Subject: tracked battle toy with charging pod

Hello,

We sell toys to children of eight and over who play with a phone in their hand. We want a small app-controlled battle tank on tracks, together with a pod that charges, shows and protects it. Two children each bring a tank and fight. Nothing may fly out of the gun, but hits must count from every side, at 0.2 to 1 m, and the tank must show its five lives. We plan 100,000 sets a year. This is a mid-priced toy: cost matters, but it must not feel flimsy.

The tank may be up to 135 mm long, 110 wide and 75 high. It should reach 0.5 m/s on a table or hard floor, turn on the spot, climb a 20 degree ramp and obey an ordinary phone 8 m away. A charge should give 2.5 hours of play at an average of 1.2 W. Children should be able to swap the wheel faces by hand, with a pull of 10 to 30 N.

The closed pod must fit in 190 x 130 x 90 mm, and open under a shelf at 200 mm. Open and empty, it must stand on a 10 degree slope. The tank must still be visible inside. A child drops it in 2 mm off its place, and charging starts without plugging anything into the tank. A full charge may take 2.5 hours from a 5 V micro-USB cable, whose plug body can be 10.6 x 8.5 mm. Tank and pod together should stay under 400 g.

The usual toy safety rules apply. The battery must be out of reach without a tool, and whatever a child can grip should take 70 N.

Our maker is a toy moulder with a hand assembly line. They have no two-colour moulding machines, and no time to adjust each toy.

Regards,
Product management

The designer's answer:

**What the game asks of the drive**

I allow 215 g for the tank, a weight of 2.11 N, and 160 g for the pod.

- Turning on the spot: with a grip of 0.8 and 62 mm between axles, the floor resists with 0.8 × 2.11 × 62 / 4 = 26 N mm. The tracks are 69 mm apart, so each pulls 0.38 N. At the band's 19.75 mm radius that is 7.5 mN m per drive.
- Ramp of 20 degrees: 0.72 N, plus 0.4 N assumed for drag. That is 0.56 N per track, or 11 mN m.
- Play: 1.2 W × 2.5 h / 3.7 V = 811 mAh. The cell holds 900 mAh, so it may lose a tenth with age. One of 800 mAh would give only 2.47 h, even when new.

**Choosing the layout**

| Choice | Taken | Rejected, and why |
|---|---|---|
| Steering | one motor per track | one motor with a clutch: cannot turn on the spot |
| Motors | one above the other, facing opposite ways | in line across the hull: 56 mm with gears, tags and covers. Even a 110 mm wide tank has only 56 mm between its chassis walls, so no room for leads |
| Reduction | three stages | two stages: a 59-tooth wheel of 15.1 mm radius, where the axle is 14.5 mm above the chassis floor |
| Cell | upright, ahead of the gearbox | flat above the main board: raises the roof by up to 10 mm, to 76 mm |
| Track tension | stretched over fixed centres | movable idler: must be adjusted on each toy, or needs springs and guides |
| Charging | contacts under the belly | coils: two more windings and their electronics, for only 3 W |

**Motors and gears**

The motors are bought 12 x 10 x 20 mm brushed cans, 16,000 rpm at 3.7 V. Stages of 9:30, 10:30 and 9:39 teeth, module 0.5, give 43.3 to 1.

- Speed: 16,000 / 43.3 = 369 rpm, or 0.76 m/s at the band, running free.
- Lasting torque: 0.6 mN m × 43.3 × 0.7 = 18 mN m, against the 11 needed.
- At the bridge's current limit: 1.5 × 43.3 × 0.7 = 45.5 mN m.

The right train is the left one turned half a turn about the tank's long axis, so both sides share every piece. Each 3 mm output shaft runs in two sintered bushes. The outer one sits in a long boss on the gearbox cover, its middle only 3.8 mm inside the track's centre plane. Nylon and acetal gears alternate.

**Keeping the track on without adjustment**

The track is moulded for centres of 60 mm and stretched over 62, which is 1.6%. With a modulus of about 5.5 MPa and a band of 10.4 x 1.5 mm, each run pulls 0.016 × 5.5 × 15.6 = 1.4 N. At the current limit the drive pulls 45.5 / 19.75 = 2.3 N, less than the 2.8 N in both runs, so the slack run of a new track stays taut. Twelve teeth on each wheel rim reach between the 24 cleats, whose ends hang beside the wheel's drum and guide the band.

**Shooting and being hit**

A 940 nm emitter sits behind a lens in the nose, so only light leaves the tank. The other tank's 38 kHz receiver lies under a clear cap on the roof, where a sunken cone turns light from any side down to it. The cap is 34 mm higher than the lens, so the emitter sits 0.6 mm below the lens axis and the beam rises 5 degrees. Its middle meets the cap at 34 / tan 5° = 0.39 m. The half-strength edge, 2 degrees lower, meets it at 0.65 m. Beyond that, and nearer than 34 / tan 7° = 0.28 m, hits depend on the weaker light outside this cone.

The nose's flange stands between the chassis and the shell's cheeks. Loose there, it could tilt up by about 2.6 degrees and cut the range to about 0.7 m, where the cap would lie 5 + 2.6 - 2.8 = 4.8 degrees off the beam's middle. Crush ribs on both faces of the flange take up this play. Those at the back bear 15 mm apart in height, so an error of 0.1 mm tilts the beam by only 0.4 degrees. At 1 m the cap then lies 5 + 0.4 - 1.9 = 3.5 degrees off. The nose board can add 1.2 degrees, as its 2 mm holes let it sit 0.15 mm low on 1.7 mm screws. That makes 4.7, so the board needs locating pegs, which the model lacks. The ribs are drawn only about 0.03 mm too high on each face, which is less than mouldings vary. The first mouldings must therefore show how much deeper the ribs have to be cut into the mould, so that they always bear.

**A pod that finds the tank and does not tip**

Two cones of 35 degrees on the pod deck enter sockets in bow and stern. Two spring pins of 0.3 N press on gilt studs. The tank's weight holds them down, and two magnet pairs add about 0.35 N each, too little to lift the pod with the tank.

The lid turns on a 3 mm pin and stops at 96 degrees, past its balance, so it stays open. Its weight then hangs behind the base. The stop buttresses therefore run out as two heels that carry the rear feet at x = 76 mm. I estimate the open pod's centre of mass 27 mm ahead of them. Feet under the base's own outline would leave some 6 mm. A barb on a spring leaf holds the lid shut with an estimated 5 N.

**Materials and tools for 100,000 sets**

| Pieces | Material | Process |
|---|---|---|
| Chassis, shell, fins, trim, hubs, gearbox frame and covers, belly button, bezel, reflector, pod base and deck, hinge caps | ABS | injection moulding; reflector chromed, side pods painted |
| Lid, lens, receiver cap, light guide | PC | injection moulding |
| Wheels, pinions, second gears | acetal | injection moulding |
| First and output gears | PA6 | injection moulding |
| Tracks | TPE, 70 Shore A | injection moulding |
| Output shafts, idler axles | steel 42CrMo4 | cold heading, hardening and tempering, nickel |
| Charging studs | brass | heading, gilt |
| Five boards | FR4 | etched, reflowed |
| Nameplate, lid buffer, cell pads | PET, EPDM, foam | die cutting |

At this volume the moulds pay for themselves. They ask for walls of mostly 1.5 mm and about 1 degree of draft. Slides form the hinge bores, idler bosses and muzzle. Without two-colour moulding, each colour is a piece of its own.

Bought: motors, cell, bushes, gear and hinge pins, spring pins, magnets, feet, switch and screws.

**Boards and leads**

The main board lies above the gearbox with the Bluetooth controller, the motor bridges and a 0.6 A charger. Small boards serve nose, roof, belly and pod. Leads run to both motors, the cell and the three small tank boards. No lead crosses a moving joint. The roof lead has a loop, so that the shell can lift 40 mm before it is unplugged. A stalled motor is shut off after 0.5 s.

**Building and opening it**

1. Fill the gearbox from both sides and close each cover with three screws.
2. Fit button, magnets and belly board in the chassis, then gearbox, cell, main board and nose.
3. Press on the drive wheels, press in the idler axles, stretch on the tracks, snap on the hubs.
4. Trim the shell, plug in its lead, and close it with four screws from below.
5. Build the pod and pin on the lid.

The shell's four screws keep children from the cell. To replace it, the main board's two screws must come out as well.

**Check against the brief**

| Target | Verdict |
|---|---|
| Tank 135 x 110 x 75 mm | met: 122 x 98 x 66 |
| Closed pod 190 x 130 x 90 mm | met: 170 x 118 x 78 |
| Open under 200 mm | met: 180 |
| Under 400 g | 375 g budgeted; to be weighed |
| Tank visible in the closed pod | not shown: the model's lid is dark plastic, not clear. A see-through tint must be specified, then tested |
| Charging with no plug in the tank | met: two spring pins on two studs |
| 0.5 m/s | 0.76 free, about 0.65 expected on the floor; to be tested |
| Turn on the spot, 20 degree ramp | torque suffices; drag to be tested |
| 2.5 h of play | met when new: 900 mAh × 3.7 V / 1.2 W = 2.77 h. It stays above 2.5 h until the cell has lost a tenth, after about 150 charges if it loses a fifth in 300, as such cells commonly do; ageing to be tested |
| Charge in 2.5 h | 1.5 h at full current plus the tail, about 2.2 h; to be tested |
| Micro-USB plug 10.6 x 8.5 mm | met: window 12 x 9 |
| Docking 2 mm off | about 3 mm fore and aft, 5 aside expected; to be tested |
| Hits at 0.2 to 1 m | to be tested: with the nose held by its crush ribs, the cap at 1 m lies about 3.5 degrees off the beam's middle, or up to 4.7 until the nose board has pegs, against 4.8 at the 0.7 m that a loose nose would reach |
| Hits from every side | to be tested |
| Five lives shown | met: five lights |
| Phone at 8 m | to be tested |
| Wheel faces, 10 to 30 N | 12 to 25 N expected; to be tested |
| 10 degree slope, open | about 32 degrees expected rearward, 23 sideways; to be tested |
| 70 N on exposed pieces | missed by the fins: their blades reach 71 N at the tip only by an estimate, and their fixing isn't worked out for it. Missed by the tail wing: 70 N at its tip, 18 mm behind a section of 44 x 1.5 mm, makes 76 MPa there and about 88 across the slits nearer the tip, and ABS yields at about 40. It needs ribs or more thickness. The open lid, pulled back at its edge, loads its stops with 70 × 160 / 8 = 1400 N; lugs, heels and hinge must be sized for that. Drive shafts and idler axles suffice: pulled outward at the wheel's rim, 70 N × 18.3 mm makes about 740 MPa in the shafts' 2.6 mm ends and 480 MPa in the 3 mm axles. A soft steel would yield, so both are hardened and tempered to a yield of at least 900 MPa, at the price of a heat treatment. Other pieces to be tested |
| Battery behind a tool | met: four screws |
| No two-colour moulding, no adjustment | met |
| Other toy safety rules | to be tested |
| Mid-range cost | not costed; whether it feels flimsy, the first mouldings must tell |

The fins are one weak spot. They hang free beside the tracks, which gives the tank its look but leaves no place for a brace. Blades 3 mm thick at the root would take only about 40 N at the tip. Bending strength grows with the square of thickness, so they are 4 mm thick at the root and 2.8 at the tip, which gives 40 × (4 / 3)² = 71 N. As the 40 N is estimated, that is no margin: the blade's weakest section, bevel included, has yet to be calculated. Walls this thick may show sink marks, which the first mouldings must tell.

The fins' fixing must still be worked out for 70 N. Pulled outward 30 mm below the wing, a fin levers on its inner edge, 4 mm from its three screws. Together they must hold 70 × 30 / 4 = 525 N, and the wing under them bends. Screws, bosses and wing have to be sized for this; the model below doesn't have such a fixing yet, and can't be released without it. The track has no tensioner either, so its stretch must survive years of creep. With a fifth of its pull gone, the slack run hangs loose at the current limit; aged tracks must show how much shorter to mould it.

design.py (build123d, millimetres) builds the pieces and their assembly, and ends with product, the parts list, where each made piece names the folder of its shop programs. Its other words: bodies: what moves as one, the first standing still; joins: how the copies of a body hold; joints: a tree, each at 0 in the pose drawn; loose: taken away before the rest moves; stops: copies that meet at the end of a range; couples: gears, screws, belts and cables; followers: pushed along until they touch; cables: drawn only; order: each copy with the way it comes from, and how far; show: about six seconds of the product at work; limbs: a latch, tab or flap that bends as part of its piece; yearly: how many are made in a year; spec: the ratings, loads, sizes and flows of such a product; drives: what moves each axis. Part 1 of 3:

FILE: design.py
"""App-controlled tracked battle tank toy"Leo": a tracked battle tank toy, docked in its open charging pod.

x runs from nose to tail, and the tank's left side is -y. Pieces of the hull and the pod have the pod's
origin, on the floor under the tank's middle; wheels, gears and optics are built about their own z axis.
"""

import functools
import math

from build123d import *


WALL = 1.5
DRAFT = 1  # degrees
FINE_DRAFT = 0.7  # deep walls that are drafted on both faces
PANEL_LINE, PANEL_DEPTH, EDGE_R = 0.5, 0.3, 0.8
SCREW, SCREW_PILOT, SCREW_CLEAR, SCREW_BOSS = 2, 1.6, 2.3, 4.2  # thread-forming screws of the structure
TRIM_SCREW, TRIM_PILOT, TRIM_CLEAR, TRIM_BOSS = 1.7, 1.35, 2, 3.7  # those of trim and small boards
PEG_D, SPIGOT_D, SPIGOT, PEG_PLAY = 2, 3.2, 1.2, 0.2  # what locates the trim before its screws go in
BOARD = 1.2

# Running gear
AXLE_Z = 28
WHEELBASE, DRIVE_X = 62, 28.5
IDLER_X = DRIVE_X - WHEELBASE
TRACK_Y, TRACK_WIDTH, BAND_WIDTH = 34.5, 15, 10.4
WHEEL_R, DRUM_R, BAND_R, PAD_R, TRACK_R = 18.3, 19, 20.5, 21.2, 22  # the band runs on a drum that stands above the wheel's rims
WHEEL_TEETH, CLEATS = 12, 24
PITCH_R = (DRUM_R + BAND_R) / 2  # here the teeth stand 10.34 apart, and so do the cleats of the stretched track
TRACK_CENTRES = WHEELBASE - 2  # the track is moulded 1.6% short
CLEAT = [(18.4, 2), (19.6, 3.4), (21.2, 3.4), (TRACK_R, 2.8)]  # radius, half length
TOOTH = [(17.8, 2.7), (18.5, 2.1), (19.6, 1.25), (21.2, 0.5)]  # radius, half thickness
TOOTH_WIDTH = 2
WHEEL_HUB_D, WHEEL_HUB_FROM, WHEEL_HUB_TO = 6.4, -1.5, 6
SHAFT_D, SHAFT_END_D, AXLE_HEAD_D, AXLE_HEAD = 3, 2.6, 5.5, 1.2
SHAFT_COLLAR_D, SHAFT_COLLAR = 4.6, 1  # the output gear is pressed against it
BUSH_D, BUSH_LENGTH = 5, 4  # sintered bush 3 x 5 x 4
BOSS_D, BOSS_Y = 8.2, TRACK_Y + WHEEL_HUB_FROM - 0.3  # what carries the wheels
HUB_R, HUB_RING, HUB_HEIGHT, SPOKES = 17.4, 2.8, 7, 6
SPOKE = [(5, 1.5, 3.4, 2.7), (8.6, 2.9, 4.9, 3.1), (13.5, 1.3, 4.1, 3.7), (17, 0, 1.8, 3.9), (17.8, 0, 1, 3.9)]  # radius, back, face, half width
SPIKE = [(10.6, 4.1), (15.5, 2), (15.4, 5.3), (14.8, 5.7)]  # its outer edge stands upright
LEG_R, LEG_THICK, LEG_WIDTH, BARB = 14.3, 1.4, 3.6, 0.5  # the hub's three snap legs

# Gearbox, in its own plane: x as the tank's, y up, from the output shaft
MODULE, PRESSURE_ANGLE, SHIFT, BACKLASH = 0.5, 20, 0.3, 0.1
PINION_TOOTH, WHEEL_TOOTH = (0.85, 1.25), (1, 1.1)  # addendum and dedendum, in modules
STAGES = [(9, 30), (10, 30), (9, 39)]  # 43.3 to 1
CENTRES = [MODULE * (pinion + wheel) / 2 for pinion, wheel in STAGES]
MOTOR_D, MOTOR_FLATS, MOTOR_LENGTH, MOTOR_SHAFT, MOTOR_FACE = 12, 10, 20, 1, 11.2  # size N30
MOTOR_TAG_X, MOTOR_TAG, CRADLE = 4, 2, 8.2
SECOND_X = -CENTRES[2]
FIRST_X = SECOND_X - CENTRES[1]
MOTOR_Y = MOTOR_FLATS / 2 + 0.05
MOTOR_ANGLE = 180 - math.degrees(math.asin(MOTOR_Y / CENTRES[0]))
MOTOR_X = FIRST_X + CENTRES[0] * math.cos(math.radians(MOTOR_ANGLE))
BOX_FRONT, BOX_REAR, BOX_HALF_HEIGHT, BOX_HALF_WIDTH, BOX_CORNER = -42.5, 12.5, 12.2, 16, 3
BOX_SCREWS = [(-39.6, 0), (9.4, 9.1), (9.4, -9.1)]
BOX_MOUNTS, BOX_FOOT, BOX_STANDOFF = (-17, 3), 0.4, 1.6
GEAR_PIN, GEAR_PIN_LENGTH, GEAR_BORE, GEAR_BOSS_D = 1.5, 34, 1.62, 3.5
GEAR_END, GEAR_FACE, END_PLAY = 15.8, 2.5, 0.2
FIRST_FROM, FIRST_WHEEL = 8.8, 12.8  # where along its pin each gear and its large wheel begin
SECOND_FROM, SECOND_WHEEL = 4.5, 9.3
OUTPUT_FROM, OUTPUT_FACE = 5, 3.5
PINION_FROM, PINION_FACE = 12.3, 3.3
OUTPUT_TO, SHAFT_FROM = GEAR_END - SHAFT_COLLAR, 1.3
GUSSETS, GUSSET_HEIGHT, GUSSET_REACH = 6, 4, 11.4  # round the wheel's boss on each cover
LEAD_NOTCH, LEAD_NOTCH_FROM = 4, 9.5

# Chassis
BELLY_Z, CHASSIS_TOP, CHASSIS_HALF, CHASSIS_R = 12, 39, 23.6, 2.2
CHASSIS_FRONT, CHASSIS_REAR, BELLY_FRONT, BELLY_REAR, KNEE_Z = -46.4, 53, -43, 43, 22
FLOOR_Z = BELLY_Z + WALL
SIDE_RIBS = (0.8, 3.6)
POSTS = [(x, side * 16.8) for x in (-37.3, 46.2) for side in (-1, 1)]
POST_D, POST_BORE, POST_TOP = 7.2, 4.6, 37
POST_SEAT = POST_TOP - 0.8  # the floor of the socket in each post, on which the shell stands
CELL, CELL_PAD = (9, 42, 25), 1  # pouch cell 902540 with its protection
CELL_X = DRIVE_X + BOX_FRONT - CELL_PAD - CELL[0] / 2  # one pad lies under it, and one between it and the gearbox
CELL_RIB_X = -25.7  # leaves the pouch room to swell
MAGNET_D, MAGNET_HEIGHT, MAGNET_SKIN = 4, 1.5, 1
MAGNETS = [(-8, -8.5), (-8, 8.5)]  # each pair pulls with 0.35 N, too little to lift the pod's nose
CONES = [(-40.8, 20.5), (46.8, 22.3)]  # x and apex of the sockets in bow and stern, which two cones in the pod centre
CONE_ANGLE, CONE_TIP_R, CONE_PLAY = 35, 0.7, 0.3
VENTS = (-11.2, -8.2, 8.2, 11.2)  # in the stern
BUTTON_X, BUTTON_D, BUTTON_FLANGE, BUTTON_PLAY = -30.3, 6, 0.7, 0.4
STUDS = [(-36.5, -9), (-36.5, 9)]  # charging contacts
STUD_HEAD_D, STUD_D, STUD_TAIL_D = 5.6, 2.8, 1.5
SWITCH_SIDE, SWITCH_BODY, SWITCH_HEIGHT, SWITCH_KNOB, SWITCH_TRAVEL = 6, 3.5, 4.3, 3.5, 0.25  # tactile switch 6 x 6 x 4.3
BELLY_BOARD, BELLY_BOARD_Z = (-39.8, -26.8, 12.2), BELLY_Z + 7.3  # front, rear, half width
BELLY_NOTCH = (2.1, 6)  # clears the bow's socket
BELLY_SCREWS = [(-30.2, -9), (-30.2, 9)]
MAIN_BOARD, MAIN_BOARD_Z = (-31, 42.5, 18), AXLE_Z + BOX_HALF_HEIGHT + BOX_STANDOFF
MAIN_SCREWS = [(DRIVE_X + x, 0) for x in BOX_MOUNTS]
MAIN_NOTCH_X, MAIN_NOTCH = DRIVE_X + MOTOR_X, (6, 3.5)  # the motor leads pass here
SOCKETS = {"cell": (-25.6, -6), "left motor": (-2, 10.6), "right motor": (-2, -10.6), "nose": (-12.5, -13.6), "belly": (-26.6, 9), "top": (34.5, -13.6)}  # on the main board
SOUNDER, SOUND_HOLES = (21.5, -11.6), [(x, -12.6) for x in (18.9, 21.5, 24.1)]  # behind the left side pod
BELLY_SOCKET, TOP_SOCKET, NOSE_SOCKET, POD_SOCKET = (-30.6, 0), (8, -4), (0, 5), (44.6, 0)  # each on its own board

# Shell
ROOF_Z, SKIRT_Z, SHELL_HALF, SHELL_ROOM_HALF = 54, 38, 25.7, 23.8
CHIN = [(-36, SKIRT_Z), (-46, 22.3), (-53, 22.3), (-59, 23)]
SADDLE = [(DRIVE_X + 5.6, SKIRT_Z), (DRIVE_X + 4.8, 30), (DRIVE_X - 4.8, 30), (DRIVE_X - 5.6, SKIRT_Z)]  # the skirt comes down on the rear wheel's boss
BONNET = [(-61.3, 29.4), (-60.2, 35), (-57.4, 40.2), (-53, 44.4), (-46.6, 48), (-38.5, 50.9), (-27, 53.2), (-12, ROOF_Z)]
BONNET_INSIDE = [(-57.6, 32), (-55.8, 39), (-52, 43.2), (-45.9, 46.6), (-38.1, 49.4), (-27, 51.7), (-12, ROOF_Z - WALL)]
STERN = [(43.6, ROOF_Z), (48.6, 51.3), (54.85, 42.4), (55, SKIRT_Z)]
STERN_INSIDE = [(43.2, ROOF_Z - WALL), (47.6, 50.1), (53.2, 42), (53.5, SKIRT_Z - 1)]
CHEEK_Y, CHEEK_FLARE = 15.8, 12  # the cheeks' inner faces open toward the front
HOOD = [(-55, 17.6, 43, 51.6), (-47, 16.8, 46.9, 52.2), (-39, 13.5, 50, 52.7), (-30, 10.5, 52, 53.2)]  # x, half width, foot, crown
HOOD_LIP = (-53.6, -51)  # x in the middle and at the cheeks
BONNET_PANEL = [(-31.7, 22.4), (-39.4, 15.4), (-48.3, 18.2), (-43.5, 22.8)]
BONNET_SEAM = [(-49, 15.4), BONNET_PANEL[2]]
HOOD_PANEL = [(-45, 0.9), (-42.5, 1.9), (-37.3, 1.1)]
WING = [(-27.5, 24.6), (-12.4, 42.9), (8, 42.8), (29, 41.3), (43, 24.6)]
WING_PAD, WING_THICK = [(-26, 24.6), (-11.6, 42.5), (8, 42.4), (28.6, 40.9), (36, 24.6)], 2.3  # thickens the wing under the fin
FIN_SCREWS, FIN_PEGS = [(0.5, 39.1), (11, 39.1), (22, 38.8)], [(-4.5, 39.1), (27.5, 38.5)]
FIN_INNER_Y, FIN_LEAN, FIN_INSIDE_LEAN = 35, 2, 4.3
FIN_PLAN = [(-20, 47.1), (-9, 47.1), (8, 46.7), (24, 45.3), (47, 41.4)]  # the outer face at the roof's height
FIN_INSIDE = [(-20, 43.1), (-9, 43.1), (8, 43.05), (24, 42.4), (47, 39)]  # the blade is 4 thick at its root, and 2.8 at its tip
FIN_SIDE = [(-17.5, ROOF_Z), (-12.3, ROOF_Z), (-13.9, 41.2), (-10.8, 24.8), (-9.8, 23.6), (-7.6, 23.8), (-3.3, 29), (8, 35.6), (12.3, 43.5), (20.5, 50), (44.6, 58.4), (45.6, 60.3), (44.4, 63.5), (-14, 63.5)]
FIN_TOP = [(-21, 56.6), (-6, 58.7), (4, 59.8), (20, 61), (50, 62)]  # x, z of the inner edge
FIN_SEAM_X = 2
FIN_BEVEL, FIN_BEVEL_WIDTH, FIN_BEVEL_DEPTH = [(-9.8, 22.1), (15, 40.2)], 3.6, 0.8  # along the blade's lower edge

# Upper deck and its trim
DECK_Z = 57
DECK_FRONT = [(-32, 0), (-34.6, 3.6), (-33.8, 7), (-31, 9.6)]
DECK_SIDE = [(-8, 24.8), (10, 25), (25, 23), (37, 15.5), (42, 5)]
DECK_PEGS = [(-8, -12), (27, 11)]
DECK_RAMP = [(-36, 52.8), (-29, 54.7), (-22, 56.2), (-14, DECK_Z)]
DECK_SHOULDER = [(-34.4, 10.3, 12.8, 53.5), (-27, 8.4, 19.8, 56.5), (-17, 7.2, 24.2, 58.3), (-6.5, 6.8, 25.8, 59)]  # x, inner y, outer y, crest
SPINE = [(-12, 6.8, 4.6, 62.2), (0, 9, 5, 63.5), (12, 11.4, 5.4, 64.7), (22, 11, 5.4, 64.6), (33, 5.6, 3, 61.4)]  # x, half foot, half top, top
SPINE_NOSE, MUZZLE_D, MUZZLE_Z, MUZZLE_END = -14.9, 3.2, 59.7, -9.3
SPINE_SCREWS = [(-7.4, 0), (28.8, 0)]
LIGHTS = [-3.3 + 3.5 * k for k in range(5)]
LIGHT_BAR = (1.4, 6.2)
CAP_X, CAP_D, CAP_Z, CAP_HEIGHT, COLLAR_D = 19.3, 11.4, 66, 6, 15.4
GUN_Y, GUN_STUDS = 18.3, [3.5 + 7.2 * k for k in range(3)]
GUN_FOOT = [(-8.8, 14.1), (23, 14.1), (23, 22.8), (-3.6, 22.8)]
GUN_TOP = [(-1.2, 15.2), (21.5, 15.2), (21.5, 21.7), (1, 21.7)]
GUN_Z, GUN_SLOPE = 61.5, 0.19  # its top at x = 0, and its rise
GUN_SCREWS = [(GUN_STUDS[0], GUN_Y), (GUN_STUDS[2], GUN_Y)]
TAIL_Z, TAIL_TILT = 59.2, 5.7  # the tail wing's top at x = 0
TAIL_EDGE = [(12.3, 32.4), (22.5, 30.3), (35.5, 25.6), (48, 18), (57.3, 8.5), (60.3, 0)]
TAIL_ARC_X, TAIL_ARC_R = 21, 16.5
TAIL_SLITS = [[(41, 11), (39, 20)], [(50.3, 4.5), (51, 10)], [(55, 3), (57.8, 3.6)]]
TAIL_SCREWS = [(34.5, -12.3), (34.5, 12.3)]
TOP_BOARD, TOP_BOARD_Z = (-10.8, 32.2, 7.5), ROOF_Z - WALL - BOARD

# Nose optic: z forward from the bezel's flange
NOSE_X, NOSE_Z, NOSE_LENGTH = -48, 36, 8
NOSE_R, REFLECTOR_R, LENS_R, LENS_FLAT = 11.5, 10.2, 5.4, 0.3
LENS_APEX, LENS_FRONT_R, LENS_BACK_R = 4, 6.5, 10  # the emitter lies in its focal plane; half the light's strength is lost 2 degrees off the beam's middle
EMITTER_DROP = 0.6  # under the lens's axis, so that the beam rises 5 degrees toward the other tank's receiver cap
DOME = [(0, 15.4, 13.3), (4, 14.1, 12.8), (NOSE_LENGTH, NOSE_R, NOSE_R)]  # z, half width, half height
NOSE_FLANGE = [(14.5, -14), (19, -11), (19, 8.8), (15.3, 9.6), (11, 12), (5.5, 13.6), (0, 14.2)]
DOME_RIBS = (20, 55, 90, 125, 160, 255, 285)
NOSE_BACK, NOSE_SCREW_Y, NOSE_BOARD = -5.5, 12.9, (35, 19)
NOSE_CRUSH = [(5.6, 6.4, -13.4, -11.2, -1.4, -1.9), (17, 17.8, 1.3, 2.8, -1.4, -1.64), (16.4, 17.2, -3.2, 0.2, -0.1, 0.49)]  # x, y and z, each from and to: two pairs of ribs bear on the chassis, one on the shell's cheeks

# Pod: the outline at the rim and at the foot, from the front to the rear
POD_FRONT = [(-88.2, 0, -86, 0), (-86.4, 15, -84.2, 14.5), (-81.3, 31, -79.3, 30.2), (-73.2, 44.4, -71.5, 43), (-58.5, 54.3, -57.5, 52.8), (-30, 57.6, -29, 55.6), (-2, 58.6, -3, 55.3)]
POD_SIDE = (32.5, 57.4, 13, 54.6)
POD_REAR = [(57.5, 56.4, 48, 54), (62.3, 42, 54, 40), (65.4, 22, 58.3, 21), (66, 0, 59.5, 0)]
RIM = [(-100, 8.2), (-2, 16.3), (32.5, 25.5), (57.5, 20.2), (90, 20.2)]
POD_FOOT_Z, POD_FLOOR, POD_WALL = 1.5, 1.8, 3.1
LIP_FROM, LIP_TO, LIP_HEIGHT, LIP_INSET = -58, 49, 1.4, 2
POD_DECK_HALF, POD_DECK_Z, WELL_Z, PLATFORM_Z = 53, 7, AXLE_Z - TRACK_R, BELLY_Z - 0.5
PLINTH_X, PLINTH_SLOPE, PLINTH_TOP = -72, 35, 20.6
PLINTH_LINES = [[(-67, 17.2), (-67, 9.2), (-69.2, 6.6), (-69.2, -6.6), (-67, -9.2), (-67, -17.2)], [(-68.9, 6.9), (-70.4, 5.2)]]
DECK_LINES = [[(-44.5, 45.5), (-52, 45.5), (-59.6, 38), (-59, 32.4)], [(-66.6, 29), (-61.8, 33.3), (-61.4, 30)]]
NAMEPLATE, NAMEPLATE_FROM, FILM = (33.5, 22, 12), 8.2, 0.25  # widths below and above, height; up the slope
POD_SCREWS = [(-51, -5), (-51, 5), (38, -12), (38, 12)]
POD_SCREW_Z, PIN_FLANGE_Z = 3.3, 7
FOOT_D, FOOT_HEIGHT = 8, 2.2
POD_BOARD, POD_BOARD_Z = (41, 57, 11.5), 4.9
POD_BOARD_SCREWS = [(52, -8.3), (52, 8.3)]
USB_WINDOW, USB_Z = (12, 9), 7.4  # takes the largest body of a USB Micro-B plug, 10.6 x 8.5
HINGE_X, HINGE_Z, LID_OPEN = 71.5, 20.3, 96
BARREL_D, BARREL_FROM, BARREL_TO, BARREL_CAP, BARREL_BORE = 10, 28, 39.5, 1.5, 6.8
HINGE_PIN, HINGE_PIN_LENGTH, HINGE_BORE, KNUCKLE_Y = 3, 78, 3.2, 21
STOP_REACH, STOP_THICK, STOP_FROM, STOP_TAPER = 8, 3.6, 9.5, LID_OPEN - 90 + DRAFT  # a lug on each end of the lid's knuckle
HEEL_X, HEEL_WALL = 81.6, 2  # the buttresses that stop the lugs run out to the rear feet, under the open lid's weight
FEET = [(x, side * y) for x, y in ((-60, 32), (HEEL_X - 5.6, (STOP_FROM + KNUCKLE_Y - 0.2) / 2)) for side in (-1, 1)]
LID = [(7, -88.5, 66.2, 59.3), (24, -86.4, 65.6, 58.6), (42, -80.5, 65, 56.8), (56, -70.5, 64.4, 54.6), (67, -55, 63.5, 50.8), (74, -36, 59.6, 44), (77.5, -15, 52, 33)]  # z, front, rear, half width
LID_CREASE, LID_HEEL_X = [(-24, 22), (31, 68)], 62.6
CATCH_HALF, CATCH_FLOOR, CATCH_TOP = 11, 5.6, 9.2
SCOOP_DEPTH, SCOOP_HALF = 1.3, 22  # the thumb's scoop in the base's front, which bares the lid's edge
SLOT, TONGUE, LEAF = (2.3, 4.2), (2.5, 3.9), (4.2, 5.6)  # front and rear face, behind the pod's front
LEAF_ROOT, LEAF_TIP = CATCH_HALF + 0.5, -2.6  # the slot's rear wall is a spring leaf between these
CATCH_BARB, CATCH_BARB_HALF = [(4.2, 6.8), (3.05, 7.8), (3.05, 8), (4.2, 9.15)], 2  # behind the front, z
CATCH_EYE = (2.6, 7.4, 9.1)  # the barb's window in the tongue: half width, bottom, top; its sill keeps the leaf bent by 0.3
BUFFER = [(68, -22), (66.9, -24.8), (64.7, -27)]


def tan(degrees):
    return math.tan(math.radians(degrees))


def between(table, x):
    """The value at x of a table of (x, value), straight from row to row."""
    (a, u), (b, v) = next((pair for pair in zip(table, table[1:]) if x <= pair[1][0]), table[-2:])
    return u + (v - u) * (x - a) / (b - a)


def flipped(points):
    return [(x, -y) for x, y in points]


def whole(half):
    """An outline from its +y half."""
    return half + [p for p in flipped(half[::-1]) if p[1]]


def oblong(x0, x1, y0, y1):
    return [(x0, y0), (x1, y0), (x1, y1), (x0, y1)]


def grown(points, by, closed=True):
    """The outline moved outward, with sharp corners; an open line moves to its right."""
    corners = [Vector(p) for p in points]
    area = sum(a.cross(b).Z for a, b in zip(corners, corners[1:] + corners[:1]))
    out, count = [], len(corners)
    for k, p in enumerate(corners):
        sides = [(p - corners[k - 1]) if closed or k else None, (corners[(k + 1) % count] - p) if closed or k < count - 1 else None]
        normals = [Vector(s.Y, -s.X).normalized() for s in sides if s is not None]
        way = (normals[0] + normals[-1]) / (1 + normals[0].dot(normals[-1]))
        q = p + way * (-by if closed and area < 0 else by)
        out.append((q.X, q.Y))
    return out


def stroke(line, width):
    return grown(line, width / 2, False) + grown(line, -width / 2, False)[::-1]


def ring_of(points):
    return Wire.make_polygon([Vector(p) for p in points])


def skin(*sections):
    """A solid with straight sides through sections of corner points."""
    return Solid.make_loft([ring_of(s) for s in sections], ruled=True)


def prism(points, z0, z1, draft=DRAFT):
    """The outline at z0, narrowing toward z1 by the draft."""
    return skin([(*p, z0) for p in points], [(*p, z1) for p in grown(points, -abs(z1 - z0) * tan(draft))])


def post(x, y, z0, z1, d, draft=DRAFT):
    """A boss or a hole, d across at z0, narrowing toward z1 by the draft."""
    base, height = Plane((x, y, z0), z_dir=(0, 0, z1 - z0)), abs(z1 - z0)
    return Solid.make_cone(d / 2, d / 2 - height * tan(draft), height, base) if draft else Solid.make_cylinder(d / 2, height, base)


def barrel(x, z, y0, y1, d, draft=0):
    """The same, lying along y."""
    return post(0, 0, 0, abs(y1 - y0), d, draft).moved(Plane((x, y0, z), z_dir=(0, y1 - y0, 0)).location)


def across(profile, y0=-70, y1=70):
    """A side profile, (x, z) corners or a face in the XY plane, drawn out from y0 to y1."""
    face = profile if isinstance(profile, Face) else Face(ring_of(profile))
    return Solid.extrude(Plane.XZ.offset(-y0) * face, (0, y1 - y0, 0))


def curved(curve, corners, tangents=None):
    """A face bounded by a smooth curve and by straight lines through the corners, back to its start."""
    path = [Vector(p) for p in (curve[-1], *corners, curve[0])]
    edge = Edge.make_spline([Vector(p) for p in curve], tangents and [Vector(t).normalized() for t in tangents], scale=False)
    return Face(Wire([edge, *(Edge.make_line(a, b) for a, b in zip(path, path[1:]))]))


def turned(profile):
    """A solid of revolution about z, from (radius, z) corners."""
    return Solid.revolve(Plane.XZ * Face(ring_of(profile)), 360, Axis.Z)


def peg(x, y, z0, z1, d, lead=0.3):
    """It hangs from z0 down to its chamfered end."""
    end = d / 2 - (z0 - z1) * tan(0.5)
    return turned([(0, z0), (d / 2, z0), (end, z1 + lead), (end - lead, z1), (0, z1)]).moved(Pos(x, y))


def pilot(x, y, z0, z1, lead=0.25):
    """A trim screw's hole, from its lead-in at z0 up to z1."""
    r = TRIM_PILOT / 2
    return turned([(0, z0), (r + lead, z0), (r, z0 + lead), (r - (z1 - z0) * tan(0.5), z1), (0, z1)]).moved(Pos(x, y))


def cones(inset, bottom):
    """The two docking sockets, drawn in by the inset, square to their faces."""
    heights = [(x, apex - inset / math.sin(math.radians(CONE_ANGLE)) - bottom) for x, apex in CONES]
    return [post(x, 0, bottom, bottom + height - CONE_TIP_R / tan(CONE_ANGLE), 2 * height * tan(CONE_ANGLE), CONE_ANGLE) for x, height in heights]


def pair(shape):
    return [shape, shape.mirror(Plane.XZ)]


def round_about(shape, count, first=0):
    return [shape.rotate(Axis.Z, first + 360 * k / count) for k in range(count)]


def cut(*shapes):
    add(list(shapes), mode=Mode.SUBTRACT)


def keep(shape):
    add(shape, mode=Mode.INTERSECT)


def common(a, b):
    return Compound(a.intersect(b).solids())


# Running gear


def track_places(step):
    """Places at one pitch round the band's middle, +x outward, at each cleat (step 0) or midway between two (step 0.5)."""
    quarter = math.pi * PITCH_R / 2
    pitch = (2 * TRACK_CENTRES + 4 * quarter) / CLEATS
    half = []
    for k in range(CLEATS // 2):
        along = (k + step - CLEATS / 4) * pitch
        on_bend = max(-quarter, min(along, quarter))
        half.append(Pos(TRACK_CENTRES / 2 - abs(along - on_bend), 0) * Rot(0, 0, 90 * on_bend / quarter))
    return [turn * place for turn in (Rot(0, 0, 0), Rot(0, 0, 180)) for place in half]


def make_track():
    """Of 70 Shore A, drawn at its moulded length, 1 into each drum: stretched on, each run pulls with 1.4 N, and stays taut at the motor's stall."""
    half = TRACK_WIDTH / 2
    outline = CLEAT + [(TRACK_R, 0.4), (TRACK_R - 0.35, 0.3)]
    with BuildPart() as cleat:
        with BuildSketch():
            Polygon(*whole(outline)[::-1], align=None)
        extrude(amount=half, both=True)
        keep(across([(0, -half), (20.6, -half), (TRACK_R + 0.2, 1.3 - half), (TRACK_R + 0.2, half - 1.3), (20.6, half), (0, half)]))
        with Locations((19.7, 0)):
            Box(1.2, 2.2, TRACK_WIDTH + 1)  # the studs that look like link pins
        cut(prism(oblong(17, DRUM_R + 0.1, -5, 5), -BAND_WIDTH / 2, BAND_WIDTH / 2, 0))  # its ends reach down beside the drum, and guide the band
    with BuildPart() as track:
        with BuildSketch():
            SlotCenterToCenter(TRACK_CENTRES, 2 * BAND_R)
            with Locations(*track_places(0.5)):
                Polygon(*whole([(PITCH_R, 1.45), (PAD_R, 1.05)])[::-1], align=None)
            SlotCenterToCenter(TRACK_CENTRES, 2 * DRUM_R, mode=Mode.SUBTRACT)
        extrude(amount=BAND_WIDTH / 2, both=True)
        with Locations(*track_places(0)):
            add(cleat.part)
    return track.part


def wheel(bore):
    half, drum, inside = TRACK_WIDTH / 2, BAND_WIDTH / 2 - 0.1, WHEEL_R - 1.4
    with BuildPart() as part:
        add(turned([(bore / 2 + 0.3, WHEEL_HUB_FROM), (WHEEL_HUB_D / 2, WHEEL_HUB_FROM), (WHEEL_HUB_D / 2, 0), (inside - 0.15, 0), (inside, -half),
                    (WHEEL_R, -half), (WHEEL_R, -drum), (DRUM_R, 0.3 - drum), (DRUM_R, drum - 0.3), (WHEEL_R, drum), (WHEEL_R, half), (inside, half), (inside - 0.15, WALL),
                    (8.6, WALL), (8.5, 4), (7.4, 4), (7.3, WALL), (WHEEL_HUB_D / 2, WALL), (WHEEL_HUB_D / 2 - 0.1, WHEEL_HUB_TO), (bore / 2, WHEEL_HUB_TO), (bore / 2, WHEEL_HUB_FROM + 0.3)]))
        for z in (-half, half - TOOTH_WIDTH):
            with BuildSketch(Plane.XY.offset(z)):
                with PolarLocations(0, WHEEL_TEETH, 180 / WHEEL_TEETH):
                    Polygon(*whole(TOOTH)[::-1], align=None)
            extrude(amount=TOOTH_WIDTH)
        add(round_about(prism(oblong(8, 17.2, -0.55, 0.55), 1, 3.5, 0), SPOKES))
        cut(*round_about(prism(oblong(LEG_R - 0.05, LEG_R + LEG_THICK + BARB + 0.2, -LEG_WIDTH / 2 - 0.15, LEG_WIDTH / 2 + 0.15), -1, 2, 0), 3, 30))  # for the hub's legs
    return part.part


def make_drive_wheel():
    return wheel(SHAFT_END_D - 0.08)  # pressed on the shaft's knurl


def make_idler_wheel():
    return wheel(SHAFT_D + 0.15)


def make_hub():
    """z = 0 lies on the wheel's rim. The barbs hold on a steep ramp, so that 12 to 25 N pull the hub off to change it."""
    catch = -TRACK_WIDTH / 2 - 0.1
    spoke = skin(*[[(r, -w, back), (r, w, back), (r, w - 0.05, z - 0.4), (r, w - 0.5, z), (r, 0.5 - w, z), (r, 0.05 - w, z - 0.4)] for r, back, z, w in SPOKE])
    spike = common(across(SPIKE), prism(oblong(8, 18, -0.65, 0.65), 1.5, HUB_HEIGHT, 2))
    outer = LEG_R + LEG_THICK
    leg = across([(LEG_R + 0.14, 0.6), (outer + 0.1, 0.6), (outer - 0.1, catch - 2.3), (LEG_R + 0.2, catch - 2.3), (LEG_R - BARB, catch - 0.7), (LEG_R - BARB, catch - 0.25), (LEG_R, catch)])
    leg = common(leg, prism(oblong(12, 18, -LEG_WIDTH / 2, LEG_WIDTH / 2), 0.6, -10))
    with BuildPart() as hub:
        add(turned([(HUB_R - HUB_RING, 0), (HUB_R, 0), (HUB_R, 1.1), (HUB_R - 1, 2), (HUB_R - HUB_RING + 0.6, 2), (HUB_R - HUB_RING, 1.2)]))
        add(round_about(spoke, SPOKES))
        keep(post(0, 0, 0, HUB_HEIGHT, 2 * SPOKE[-1][0]))
        add(round_about(spike, SPOKES))
        with BuildSketch(Plane.XY.offset(2.2)) as centre:
            RegularPolygon(6.7, 6, rotation=30)
        extrude(centre.sketch, -3.7, taper=DRAFT)
        extrude(centre.sketch, 1.3, taper=DRAFT)
        extrude(hub.faces().filter_by(Plane.XY).filter_by(lambda f: abs(f.center().Z - 3.5) < 0.01)[0], 1.2, taper=25)
        add(skin(*[[Vector(r, 0, z).rotate(Axis.Z, 30 + 60 * k) for k in range(6)] for r, z in ((4, 4.5), (0.5, HUB_HEIGHT))]))
        cut(turned([(0, -2), (4.2, -2), (4.05, 2.7), (0, 4.2)]))
        add(round_about(leg, 3, 30))
    return hub.part


def make_output_shaft():
    """Knurled under the gear and under the wheel; z is the distance from the tank's middle."""
    with BuildPart() as shaft:
        add(turned(output_shaft_profile()))
    return shaft.part


def output_shaft_profile():
    r, end, step, tip = SHAFT_D / 2 - 0.015, SHAFT_END_D / 2, TRACK_Y + WHEEL_HUB_FROM, TRACK_Y + WHEEL_HUB_TO
    collar = [(r, OUTPUT_TO), (SHAFT_COLLAR_D / 2, OUTPUT_TO), (SHAFT_COLLAR_D / 2, GEAR_END), (r, GEAR_END)]
    return [(0, SHAFT_FROM), (r - 0.3, SHAFT_FROM), (r, SHAFT_FROM + 0.3), *collar, (r, step), (end, step + 0.25), (end, tip - 0.3), (end - 0.3, tip), (0, tip)]


def idler_axle_profile():
    r, head, tip, under = SHAFT_D / 2, AXLE_HEAD_D / 2, CHASSIS_HALF + 0.2, TRACK_Y + WHEEL_HUB_TO + END_PLAY
    return [(0, tip), (r - 0.3, tip), (r, tip + 0.3), (r, under), (head, under), (head, under + AXLE_HEAD - 0.3), (head - 0.3, under + AXLE_HEAD), (0, under + AXLE_HEAD)]


def make_idler_axle():
    """Its knurled tip bottoms in the chassis, which sets the wheel's end play."""
    with BuildPart() as axle:
        add(turned(idler_axle_profile()))
    return axle.part


# Gearbox


def teeth(count, shift):
    """Involute teeth, the first one on +x; a pinion's are shifted outward, a wheel's inward."""
    angle = math.radians(PRESSURE_ANGLE)
    addendum, dedendum = PINION_TOOTH if shift > 0 else WHEEL_TOOTH
    pitch = MODULE * count / 2
    base, tip, root = pitch * math.cos(angle), pitch + MODULE * (addendum + shift), pitch - MODULE * (dedendum - shift)
    involute = lambda a: math.tan(a) - a
    thick = MODULE * (math.pi / 2 + 2 * shift * math.tan(angle)) - BACKLASH / 2
    half = lambda r: thick / (2 * pitch) + involute(angle) - involute(math.acos(min(base / r, 1)))
    start = max(base, root)
    radii = [start + (tip - start) * k for k in (0, 0.2, 0.55, 1)]
    edges = []
    for k in range(count):
        at = lambda r, side, tooth=k: Vector(r, 0).rotate(Axis.Z, 360 * tooth / count + math.degrees(side * half(r)))
        for side in (-1, 1):
            edges.append(Edge.make_spline([at(r, side) for r in radii]))
            if root < start:
                edges.append(Edge.make_line(at(root, side), at(start, side)))
        edges += [Edge.make_line(at(tip, -1), at(tip, 1)), Edge.make_line(at(root, 1), at(root, -1, k + 1))]
    return Face(Wire(edges))


def gear(count, shift, z0, z1):
    return Solid.extrude(Pos(0, 0, z0) * teeth(count, shift), (0, 0, z1 - z0))


def meshed(turn, count, toward, mate):
    """How far a gear with `mate` teeth, lying in the direction `toward`, is turned to mesh."""
    return toward + 180 - (180 - count * (toward - turn)) / mate


def bore(z0, z1, d, lead=0.25):
    """A hole with a lead-in at z0."""
    way = math.copysign(lead, z1 - z0)
    return turned([(0, z0), (d / 2 + lead, z0), (d / 2, z0 + way), (d / 2, z1), (0, z1)])


def seat(mouth, floor, d, grip=2.8):
    """A seat that is straight at its floor, and relieved toward its mouth."""
    return turned([(0, floor), (d / 2, floor), (d / 2, floor + grip), (d / 2 + 0.2, floor + grip + 0.3), (d / 2 + 0.32, mouth), (0, mouth)])


def make_pinion():
    with BuildPart() as pinion:
        add(gear(STAGES[0][0], SHIFT, PINION_FROM, PINION_FROM + PINION_FACE))
        cut(bore(PINION_FROM, GEAR_END, MOTOR_SHAFT - 0.03))
    return pinion.part


def compound_gear(wheel_teeth, pinion_teeth, start, wheel_from):
    with BuildPart() as part:
        add(gear(pinion_teeth, SHIFT, start, wheel_from))
        add(gear(wheel_teeth, -SHIFT, wheel_from, wheel_from + GEAR_FACE))
        cut(bore(start, GEAR_END, GEAR_BORE))
    return part.part


def make_first_gear():
    return compound_gear(STAGES[0][1], STAGES[1][0], FIRST_FROM, FIRST_WHEEL)


def make_second_gear():
    return compound_gear(STAGES[1][1], STAGES[2][0], SECOND_FROM, SECOND_WHEEL)


def make_output_gear():
    top = OUTPUT_FROM + OUTPUT_FACE
    with BuildPart() as part:
        add(gear(STAGES[2][1], -SHIFT, OUTPUT_FROM, top))
        add(post(0, 0, top, OUTPUT_TO, 6.2))
        cut(turned([(3.1, top), (3.15, top - 1.7), (7.4, top - 1.7), (7.5, top)]))
        cut(bore(OUTPUT_TO, OUTPUT_FROM, SHAFT_D - 0.11, 0.3))  # pressed over the shaft's inner end and its knurl, up to the collar
    return part.part


def box_outline(inset=0):
    x0, x1, y, c = BOX_FRONT, BOX_REAR, BOX_HALF_HEIGHT, BOX_CORNER
    return grown(whole([(x0, y - 2 * c), (x0 + 2 * c, y), (x1 - c / 2, y), (x1, y - c / 2)]), -inset)


def motor_outline(play=0):
    with BuildSketch(mode=Mode.PRIVATE) as outline:
        Circle(MOTOR_D / 2 + play)
        Rectangle(2 * MOTOR_D, MOTOR_FLATS + 2 * play, mode=Mode.INTERSECT)
    return outline.sketch.face()


def motor_pocket(y, height):
    """Three crush ribs stand in it, and hold the can; the other motor lies on its fourth side."""
    r, flat = MOTOR_D / 2, MOTOR_Y + MOTOR_FLATS / 2
    pocket = common(post(MOTOR_X, y, 0, height, MOTOR_D + 0.4, -FINE_DRAFT), prism(oblong(BOX_FRONT, 0, -flat - 0.2, flat + 0.2), 0, height, -FINE_DRAFT))
    rib = lambda reach: skin(*[[(reach + out, -half, z), (reach + 1, -half - 0.8, z), (reach + 1, half + 0.8, z), (reach + out, half, z)] for z, out, half in ((0, -0.04, 0.5), (height, height * tan(0.6) - 0.04, 0.2))])
    return pocket.cut(*[rib(reach).moved(Pos(MOTOR_X, y) * Rot(0, 0, turn)) for reach, turn in ((r, 0), (r, 180), (MOTOR_FLATS / 2, math.copysign(90, y)))])


def make_gearbox_frame():
    """A web with a room for one gear train on each face; the right half mirrors the left."""
    web = WALL / 2
    with BuildPart() as half:
        add(prism(box_outline(), 0, BOX_HALF_WIDTH, FINE_DRAFT))
        cut(prism(box_outline(WALL), web, BOX_HALF_WIDTH + 1, -FINE_DRAFT))
        cradle = prism(box_outline(0.7), 0, CRADLE, 0)
        add([common(post(MOTOR_X, y, 0, CRADLE, MOTOR_D + 3.2, FINE_DRAFT), cradle) for y in (-MOTOR_Y, MOTOR_Y)])
        add([common(prism([(MOTOR_X, y), (MOTOR_X - 9.6, 1.6 * y), (MOTOR_X - 4, 2.6 * y)], 0, CRADLE, FINE_DRAFT), cradle) for y in (-MOTOR_Y, MOTOR_Y)])  # tie the cradles to the walls
        add(prism(oblong(MOTOR_X, FIRST_X, -1.5, 1.5), 0, CRADLE, FINE_DRAFT))
        add([post(x, y, 0, BOX_HALF_WIDTH, SCREW_BOSS + 0.3, FINE_DRAFT) for x, y in BOX_SCREWS])
        add([post(FIRST_X, 0, 0, FIRST_FROM - END_PLAY, 3.9), post(SECOND_X, 0, 0, SECOND_FROM - END_PLAY, 3.9), post(0, 0, 0, OUTPUT_FROM - END_PLAY, BUSH_D + 2.8)])
        for y in (-MOTOR_Y, MOTOR_Y):
            cut(motor_pocket(y, BOX_HALF_WIDTH + 1))
        cut(*[post(x, y, BOX_HALF_WIDTH, BOX_HALF_WIDTH - 5.6, SCREW_PILOT, FINE_DRAFT) for x, y in BOX_SCREWS])
        cut(*[seat(start - END_PLAY, 0, GEAR_PIN + 0.04, 1.4).moved(Pos(x, 0)) for x, start in ((FIRST_X, FIRST_FROM), (SECOND_X, SECOND_FROM))])
        cut(seat(OUTPUT_FROM - END_PLAY, OUTPUT_FROM - END_PLAY - BUSH_LENGTH, BUSH_D - 0.06))
    notch = prism(oblong(MOTOR_X - LEAD_NOTCH / 2, MOTOR_X + LEAD_NOTCH / 2, 9, 14), LEAD_NOTCH_FROM, BOX_HALF_WIDTH + 1, -3)
    with BuildPart() as frame:
        add(half.part)
        mirror(about=Plane.XY)
        cut(notch.mirror(Plane.XZ), notch.mirror(Plane.XY))  # for the motors' leads
        for x in BOX_MOUNTS:
            for end in (BOX_HALF_HEIGHT + BOX_STANDOFF, -BOX_HALF_HEIGHT - BOX_FOOT):
                add(barrel(x, 0, end, math.copysign(6, end), SCREW_BOSS))
                cut(barrel(x, 0, end, end - math.copysign(5.6, end), SCREW_PILOT))
    return frame.part


def make_gearbox_cover():
    inner, outer = BOX_HALF_WIDTH, BOX_HALF_WIDTH + WALL
    with BuildPart() as cover:
        add(prism(box_outline(0.2), inner, outer))
        add(post(0, 0, outer, BOSS_Y, BOSS_D))
        gusset = across([(3, outer), (GUSSET_REACH, outer), (GUSSET_REACH - 0.2, outer + 1.4), (6.5, outer + GUSSET_HEIGHT), (3, outer + GUSSET_HEIGHT)])
        add(round_about(common(gusset, prism(oblong(0, 20, -0.65, 0.65), outer, BOSS_Y)), GUSSETS, 90))
        for side in (-1, 1):  # lips that lap the frame's walls
            add(prism(oblong(-20, -4, side * 9.7, side * 10.8), inner, inner - 1.2, 3))
        add(prism(oblong(10, 11.1, -5.5, 5.5), inner, inner - 1.2, 3))
        add(prism(oblong(MOTOR_X - 5, MOTOR_X - 3.6, MOTOR_Y - 1.6, MOTOR_Y + 2.2), inner, MOTOR_FACE + END_PLAY))  # stops for this side's motor
        add(prism(oblong(MOTOR_X - 2.2, MOTOR_X + 1.4, MOTOR_Y + 3.4, MOTOR_Y + 4.7), inner, MOTOR_FACE + END_PLAY))
        add(post(MOTOR_X - 0.5, -MOTOR_Y, inner, MOTOR_LENGTH - MOTOR_FACE + 1 + END_PLAY, 2.4))  # and for the other's tail
        cut(post(0, 0, inner, BOSS_Y, SHAFT_D + 0.4, -0.5), bore(BOSS_Y, BOSS_Y - BUSH_LENGTH, BUSH_D - 0.06, 0.3))
        for x, wheel_from in ((FIRST_X, FIRST_WHEEL), (SECOND_X, SECOND_WHEEL)):  # blind, so that the two covers shut the gear pins in
            thrust = wheel_from + GEAR_FACE + END_PLAY
            add([post(x, 0, inner, thrust, GEAR_BOSS_D), post(x, 0, outer, outer + 0.8, GEAR_BOSS_D + 0.5, 10)])
            cut(bore(thrust, GEAR_PIN_LENGTH / 2 + 0.3, GEAR_PIN + 0.06, 0.3).moved(Pos(x, 0)))
        cut(*[post(x, y, inner, outer, SCREW_CLEAR, 0) for x, y in BOX_SCREWS])
    return cover.part


# Chassis


def chassis_body(inset):
    """The tub's outside, or with an inset the room in it."""
    side = [(CHASSIS_FRONT - 2, KNEE_Z + 5.9), (BELLY_FRONT, BELLY_Z), (BELLY_REAR, BELLY_Z), (CHASSIS_REAR + 2, KNEE_Z + 2), (CHASSIS_REAR + 2, 50), (CHASSIS_FRONT - 2, 50)]
    plan = whole([(CHASSIS_FRONT, CHASSIS_HALF), (CHASSIS_REAR, CHASSIS_HALF)])
    body = common(prism(grown(plan, -inset), CHASSIS_TOP, BELLY_Z - 1), across(grown(side, -inset))).solid()
    return body.fillet(CHASSIS_R - inset, [edge for edge in body.edges() if edge.center().Z < CHASSIS_TOP - 1])


def make_chassis():
    bed = AXLE_Z - BOX_HALF_HEIGHT - BOX_FOOT
    with BuildPart() as fittings:
        add([post(x, y, POST_TOP, BELLY_Z, POST_D, -FINE_DRAFT) for x, y in POSTS])
        add([prism(oblong(x - 1.6, x + 1.6, y, math.copysign(CHASSIS_HALF, y)), POST_TOP, BELLY_Z, -FINE_DRAFT) for x, y in POSTS])
        add([post(x, y, BELLY_Z, bed, POST_D) for x, y in MAIN_SCREWS])
        add([post(x, y, BELLY_Z, bed, MAGNET_D + 2.4) for x, y in MAGNETS])
        add([post(x, y, BELLY_Z, BELLY_BOARD_Z, TRIM_BOSS + 0.2) for x, y in BELLY_SCREWS])
        add([prism(oblong(x, CELL_RIB_X, y - 0.6, y + 0.6), BELLY_Z, BELLY_BOARD_Z, FINE_DRAFT) for x, y in BELLY_SCREWS])
        add(pair(prism(oblong(IDLER_X + 1.9, IDLER_X + 2.9, 19, CHASSIS_HALF), AXLE_Z + 5, BELLY_Z, -0.5)))  # stiffen the idlers' bosses
        add(prism(oblong(CELL_RIB_X - 0.7, CELL_RIB_X + 0.7, -25, 25), BELLY_Z, 24, FINE_DRAFT))
        add(cones(-WALL, BELLY_Z))
        keep(chassis_body(WALL / 2))
        add(pair(prism(oblong(CELL_RIB_X - 0.85, CELL_RIB_X + 0.85, 13.5, CHASSIS_HALF - 0.9), FLOOR_Z - 0.5, MAIN_BOARD_Z, 0.6)))  # carry the main board's front
    notch = [(DRIVE_X - BOSS_D / 2 - 0.2, AXLE_Z), (DRIVE_X + BOSS_D / 2 + 0.2, AXLE_Z), (DRIVE_X + BOSS_D / 2 + 0.9, CHASSIS_TOP + 1), (DRIVE_X - BOSS_D / 2 - 0.9, CHASSIS_TOP + 1)]
    with BuildPart() as chassis:
        add(chassis_body(0))
        cut(chassis_body(WALL))
        add(fittings.part)
        add(pair(barrel(IDLER_X, AXLE_Z, CHASSIS_HALF - 0.9, BOSS_Y, BOSS_D - 0.6, DRAFT)))
        for x in SIDE_RIBS:
            add(pair(across([(x - 0.3, AXLE_Z), (x + 0.3, AXLE_Z), (x + 0.55, SKIRT_Z - 0.3), (x - 0.55, SKIRT_Z - 0.3)], CHASSIS_HALF - 0.9, CHASSIS_HALF + 0.5)))
        cut(*pair(bore(BOSS_Y, CHASSIS_HALF + 0.2, SHAFT_D - 0.04, 0.3).moved(Pos(IDLER_X, 0, AXLE_Z) * Rot(-90, 0, 0))))
        cut(across(notch), barrel(DRIVE_X, AXLE_Z, -30, 30, BOSS_D + 0.3))
        cut(prism(oblong(-50, -43, -NOSE_SCREW_Y - 2.1, NOSE_SCREW_Y + 2.1), NOSE_Z - 11.5, CHASSIS_TOP + 1, -3))
        cut(*[post(x, y, POST_TOP - 2.4, BELLY_Z - 1, POST_BORE - 0.3, -FINE_DRAFT) for x, y in POSTS])
        cut(*[post(x, y, POST_SEAT, POST_TOP + 1, SCREW_BOSS, -10) for x, y in POSTS])
        cut(*[post(x, y, BELLY_Z, bed - WALL, POST_BORE, 0) for x, y in MAIN_SCREWS])
        cut(*[post(x, y, BELLY_Z, POST_TOP, SCREW_CLEAR, 0) for x, y in POSTS + MAIN_SCREWS])
        cut(*[post(x, y, BELLY_Z + MAGNET_SKIN, bed, MAGNET_D + 0.15, 0) for x, y in MAGNETS])
        cut(*[post(x, y, BELLY_BOARD_Z, BELLY_BOARD_Z - 4.6, TRIM_PILOT, 0) for x, y in BELLY_SCREWS])
        cut(post(BUTTON_X, 0, BELLY_Z, FLOOR_Z, BUTTON_D + 0.4, 0), *[post(x, y, BELLY_Z, FLOOR_Z, STUD_HEAD_D + 0.4, 0) for x, y in STUDS])
        cut(*[prism(oblong(46, 49.5, y - 0.8, y + 0.8), 23, BELLY_Z, -DRAFT) for y in VENTS])
        cut(*cones(0, BELLY_Z - 1))
    return chassis.part


def make_belly_button():
    r, top = BUTTON_D / 2, BELLY_BOARD_Z - SWITCH_HEIGHT - BUTTON_PLAY
    with BuildPart() as button:
        add(turned([(0, BELLY_Z + 0.1), (r - 0.3, BELLY_Z + 0.1), (r, BELLY_Z + 0.4), (r, FLOOR_Z), (r + BUTTON_FLANGE, FLOOR_Z), (r + BUTTON_FLANGE, top), (0, top)]))
    return button.part


def charging_stud_profile():
    head, r, tail, tip = STUD_HEAD_D / 2, STUD_D / 2, STUD_TAIL_D / 2, BELLY_BOARD_Z + BOARD + 0.8
    return [(0, BELLY_Z), (head - 0.3, BELLY_Z), (head, BELLY_Z + 0.3), (head, BELLY_Z + 1.2), (r, BELLY_Z + 1.2), (r, BELLY_BOARD_Z), (tail, BELLY_BOARD_Z), (tail, tip - 0.2), (tail - 0.2, tip), (0, tip)]


def make_charging_stud():
    with BuildPart() as stud:
        add(turned(charging_stud_profile()))
    return stud.part


# Shell and fins


@functools.cache
def roof(lower=0):
    """All that lies under the shell's side profile."""
    down = lambda points: [(x, z - lower) for x, z in points]
    return across(curved(down(BONNET), down(STERN + SADDLE + CHIN), [(0.05, 1), (1, 0)]))


def arch(x, half, foot, crown, bottom):
    corners = [Vector(x, half, foot), Vector(x, half + 0.3, bottom), Vector(x, -half - 0.3, bottom), Vector(x, -half, foot)]
    return Wire([Edge.make_three_point_arc(corners[3], (x, 0, crown), corners[0]), *(Edge.make_line(a, b) for a, b in zip(corners, corners[1:]))])


def hood(lower=0):
    return Solid.make_loft([arch(x, half, foot - lower, crown - lower, foot - 3) for x, half, foot, crown in HOOD])


def ahead_of_lip(back=0):
    middle, side = (x + back for x in HOOD_LIP)
    face = curved([(side, -CHEEK_Y - 3), (middle, 0), (side, CHEEK_Y + 3)], [(-69, CHEEK_Y + 9), (-69, -CHEEK_Y - 9)])
    return Solid.extrude(face, (0, 0, ROOF_Z + 2))

def make_shell():
    under = ROOF_Z - WALL
    inside = across(curved(BONNET_INSIDE, STERN_INSIDE + [(53.8, 18), (-57.9, 18)], [(0.1, 1), (1, 0)]))
    flare = lambda y: [(-70, y + (70 + NOSE_X) * tan(CHEEK_FLARE)), (NOSE_X - 0.3, y)]
    cheeks = [prism(whole(flare(CHEEK_Y + 1.9)), 48, 17, FINE_DRAFT)]
    room = common(inside, prism(oblong(-70, 70, -SHELL_ROOM_HALF, SHELL_ROOM_HALF), ROOF_Z, 17, -FINE_DRAFT)).cut(*cheeks)
    gap = prism(whole(flare(CHEEK_Y) + [(-35, CHEEK_Y)]), ROOF_Z, 17, -FINE_DRAFT)
    tunnel = Solid.make_loft([arch(x, half + 1.5, foot - WALL - 1.2, crown - WALL, 18) for x, half, foot, crown in HOOD])
    deck_room = prism(whole([(x - 0.2, y) for x, y in DECK_FRONT[:3]] + [(-35, 10), (-35, 14), (-20, 14)]), 48, 56, 0)
    panel = prism(grown(BONNET_PANEL, PANEL_LINE / 2), 40, 56, 0).cut(prism(grown(BONNET_PANEL, -PANEL_LINE / 2), 40, 56, 0), roof(PANEL_DEPTH))
    seam = common(ahead_of_lip(2.4 + PANEL_LINE).cut(ahead_of_lip(2.4)), prism(oblong(-60, -40, -BONNET_SEAM[0][1], BONNET_SEAM[0][1]), 44, 54, 0)).cut(hood(PANEL_DEPTH))
    cheek_seam = prism(stroke(BONNET_SEAM, PANEL_LINE), 40, 56, 0).cut(roof(PANEL_DEPTH))
    hood_panel = prism(whole(HOOD_PANEL), 51, 54, 0).cut(hood(PANEL_DEPTH))
    bead = prism([(-25.2, 27.2), (-13, 42), (-12.4, 41.6), (-21.5, 29.5)], under + 0.2, ROOF_Z + 0.6, 3)
    over_roof = prism(oblong(CHASSIS_FRONT, CHASSIS_REAR, -SHELL_HALF, SHELL_HALF), SKIRT_Z, ROOF_Z + 1, 0).cut(roof(0.7))
    with BuildPart() as shell:
        add(roof())
        keep(prism(oblong(-70, 70, -SHELL_HALF, SHELL_HALF), ROOF_Z, 17, FINE_DRAFT))
        fillet([edge for edge in shell.edges() if edge.geom_type == GeomType.BSPLINE], EDGE_R)
        add(pair(common(prism(WING, 48, 56, 0), roof()).cut(roof(WALL))))
        add(pair(bead) + pair(prism(WING_PAD, under + 0.2, ROOF_Z - WING_THICK, 20)))
        add(hood().cut(ahead_of_lip(), deck_room))
        cut(room)
        cut(common(gap, tunnel))
        cut(common(gap, ahead_of_lip()))
        cut(*pair(panel), seam, hood_panel)
        cut(*pair(cheek_seam))
        cut(barrel(DRIVE_X, AXLE_Z, -30, 30, BOSS_D - 0.05))  # 0.1 clear of the drafted boss
        cut(*pair(across([(-62, 28.2), (-60, 27.8), (-59.9, 25.4), (-62, 25.4)], 21, 22.4)))  # the dimples on the chins
        add([post(x, y, POST_SEAT, ROOF_Z, SCREW_BOSS - 0.2, -0.5).cut(over_roof) for x, y in POSTS])  # they reach below the skirt, and stand in the chassis's sockets
        cut(*[post(x, y, POST_SEAT, POST_TOP + 4.8, SCREW_PILOT, 0.5) for x, y in POSTS])
        cut(prism(oblong(TOP_BOARD[0] + 1, TOP_BOARD[1] - 1, -5, 5), 48, 56, 0), post(*SOUNDER, 50, 56, 8, 0))
        cut(*[post(x, y, 50, 56, TRIM_CLEAR, 0) for x, y in FIN_SCREWS + flipped(FIN_SCREWS) + GUN_SCREWS + flipped(GUN_SCREWS) + TAIL_SCREWS])
        cut(*[post(x, y, under, 50, 2 * TRIM_SCREW + 0.3, -DRAFT) for x, y in FIN_SCREWS + flipped(FIN_SCREWS)])
        cut(*[post(x, y, 50, 56, PEG_D + PEG_PLAY, 0) for x, y in FIN_PEGS + flipped(FIN_PEGS) + DECK_PEGS])
    return shell.part


def fin_flank(line, lean, inner, z0=20, z1=64):
    """All between y = inner and a leaning face of the fin."""
    plans = [curved([(x, y + (ROOF_Z - z) * tan(lean)) for x, y in line], [(line[-1][0], inner + (z - ROOF_Z) * tan(6)), (line[0][0], inner + (z - ROOF_Z) * tan(6))]) for z in (z0, z1)]
    return Solid.make_loft([Pos(0, 0, z) * plan.outer_wire() for z, plan in zip((z0, z1), plans)], ruled=True)


def above_fin(lower=0):
    return skin(*[[(x, 33, z - lower + 0.3), (x, 49, z - lower - 1.8), (x, 49, 70), (x, 33, 70)] for x, z in FIN_TOP])


@functools.cache
def make_right_fin():
    inside = fin_flank(FIN_INSIDE, FIN_INSIDE_LEAN, 20)
    face = lambda x, z, depth: (x, between(FIN_PLAN, x) + (ROOF_Z - z) * tan(FIN_LEAN) - depth, z)
    edge, crease = grown(FIN_BEVEL, FIN_BEVEL_WIDTH / 2, False), grown(FIN_BEVEL, -1.5 * FIN_BEVEL_WIDTH, False)
    bevel = skin(*[[face(*low, 1.5 * FIN_BEVEL_DEPTH), face(*high, -FIN_BEVEL_DEPTH / 2), face(*low, -2)] for low, high in zip(edge, crease)])
    pocket = common(inside, prism([(-11, 36.6), (39, 36.6), (39, 48), (-4, 48)], 52, 64, 4)).cut(above_fin(WALL))
    with BuildSketch() as side:
        Polygon(*FIN_SIDE, align=None)
        fillet([corner for corner in side.vertices() if corner.Y < 62 and corner.Y != ROOF_Z], 1.5)
    with BuildPart() as fin:
        add(fin_flank(FIN_PLAN, FIN_LEAN, FIN_INNER_Y))
        cut(above_fin())
        fillet([edge for edge in fin.edges() if edge.geom_type == GeomType.BSPLINE and edge.center().Z > ROOF_Z and edge.center().Y > FIN_INNER_Y + 3 and edge.bounding_box().size.X > 3], EDGE_R)
        keep(across(side.face()))
        cut(skin([(-18.2, 34, ROOF_Z - 0.5), (-8.3, 49, ROOF_Z - 0.5), (-22, 49, ROOF_Z - 0.5)], [(-12.6, 34, 62), (-2.7, 49, 62), (-22, 49, 62)]))  # the swept front
        cut(common(inside, prism(oblong(-30, 60, 10, 60), 19, ROOF_Z, 0)).fuse(pocket))
        cut(bevel)
        cut(prism(stroke([(FIN_SEAM_X - 7, 34), (FIN_SEAM_X + 1, 49)], PANEL_LINE), 55, 63, 0) & above_fin(PANEL_DEPTH))
        for x, y in FIN_SCREWS:
            top = between(FIN_TOP, x) - 1.5
            add([post(x, y, ROOF_Z, top, TRIM_BOSS, -DRAFT), prism(oblong(x - 1.1, x + 1.1, 36.2, y + 4.3), ROOF_Z, top, -DRAFT)])
            cut(pilot(x, y, ROOF_Z, ROOF_Z + 4.1))
        add([peg(x, y, between(FIN_TOP, x) - 1.5, ROOF_Z - WALL, PEG_D + 0.05) for x, y in FIN_PEGS])
    return fin.part


def make_left_fin():
    with BuildPart() as fin:
        add(mirror(make_right_fin(), Plane.XZ, mode=Mode.PRIVATE))
    return fin.part


# Upper deck and trim


def shoulder_section(x, inner, outer, crest):
    edge, top, foot = Vector(x, inner + 0.14 * (outer - inner), crest), Vector(x, outer, 50.8), Vector(x, inner - 0.4, 50.8)
    curve = Edge.make_spline([edge, top], [Vector(0, 1, -0.08), Vector(0, 0.25, -1).normalized()])
    return Wire([curve, Edge.make_line(top, foot), Edge.make_line(foot, edge)])
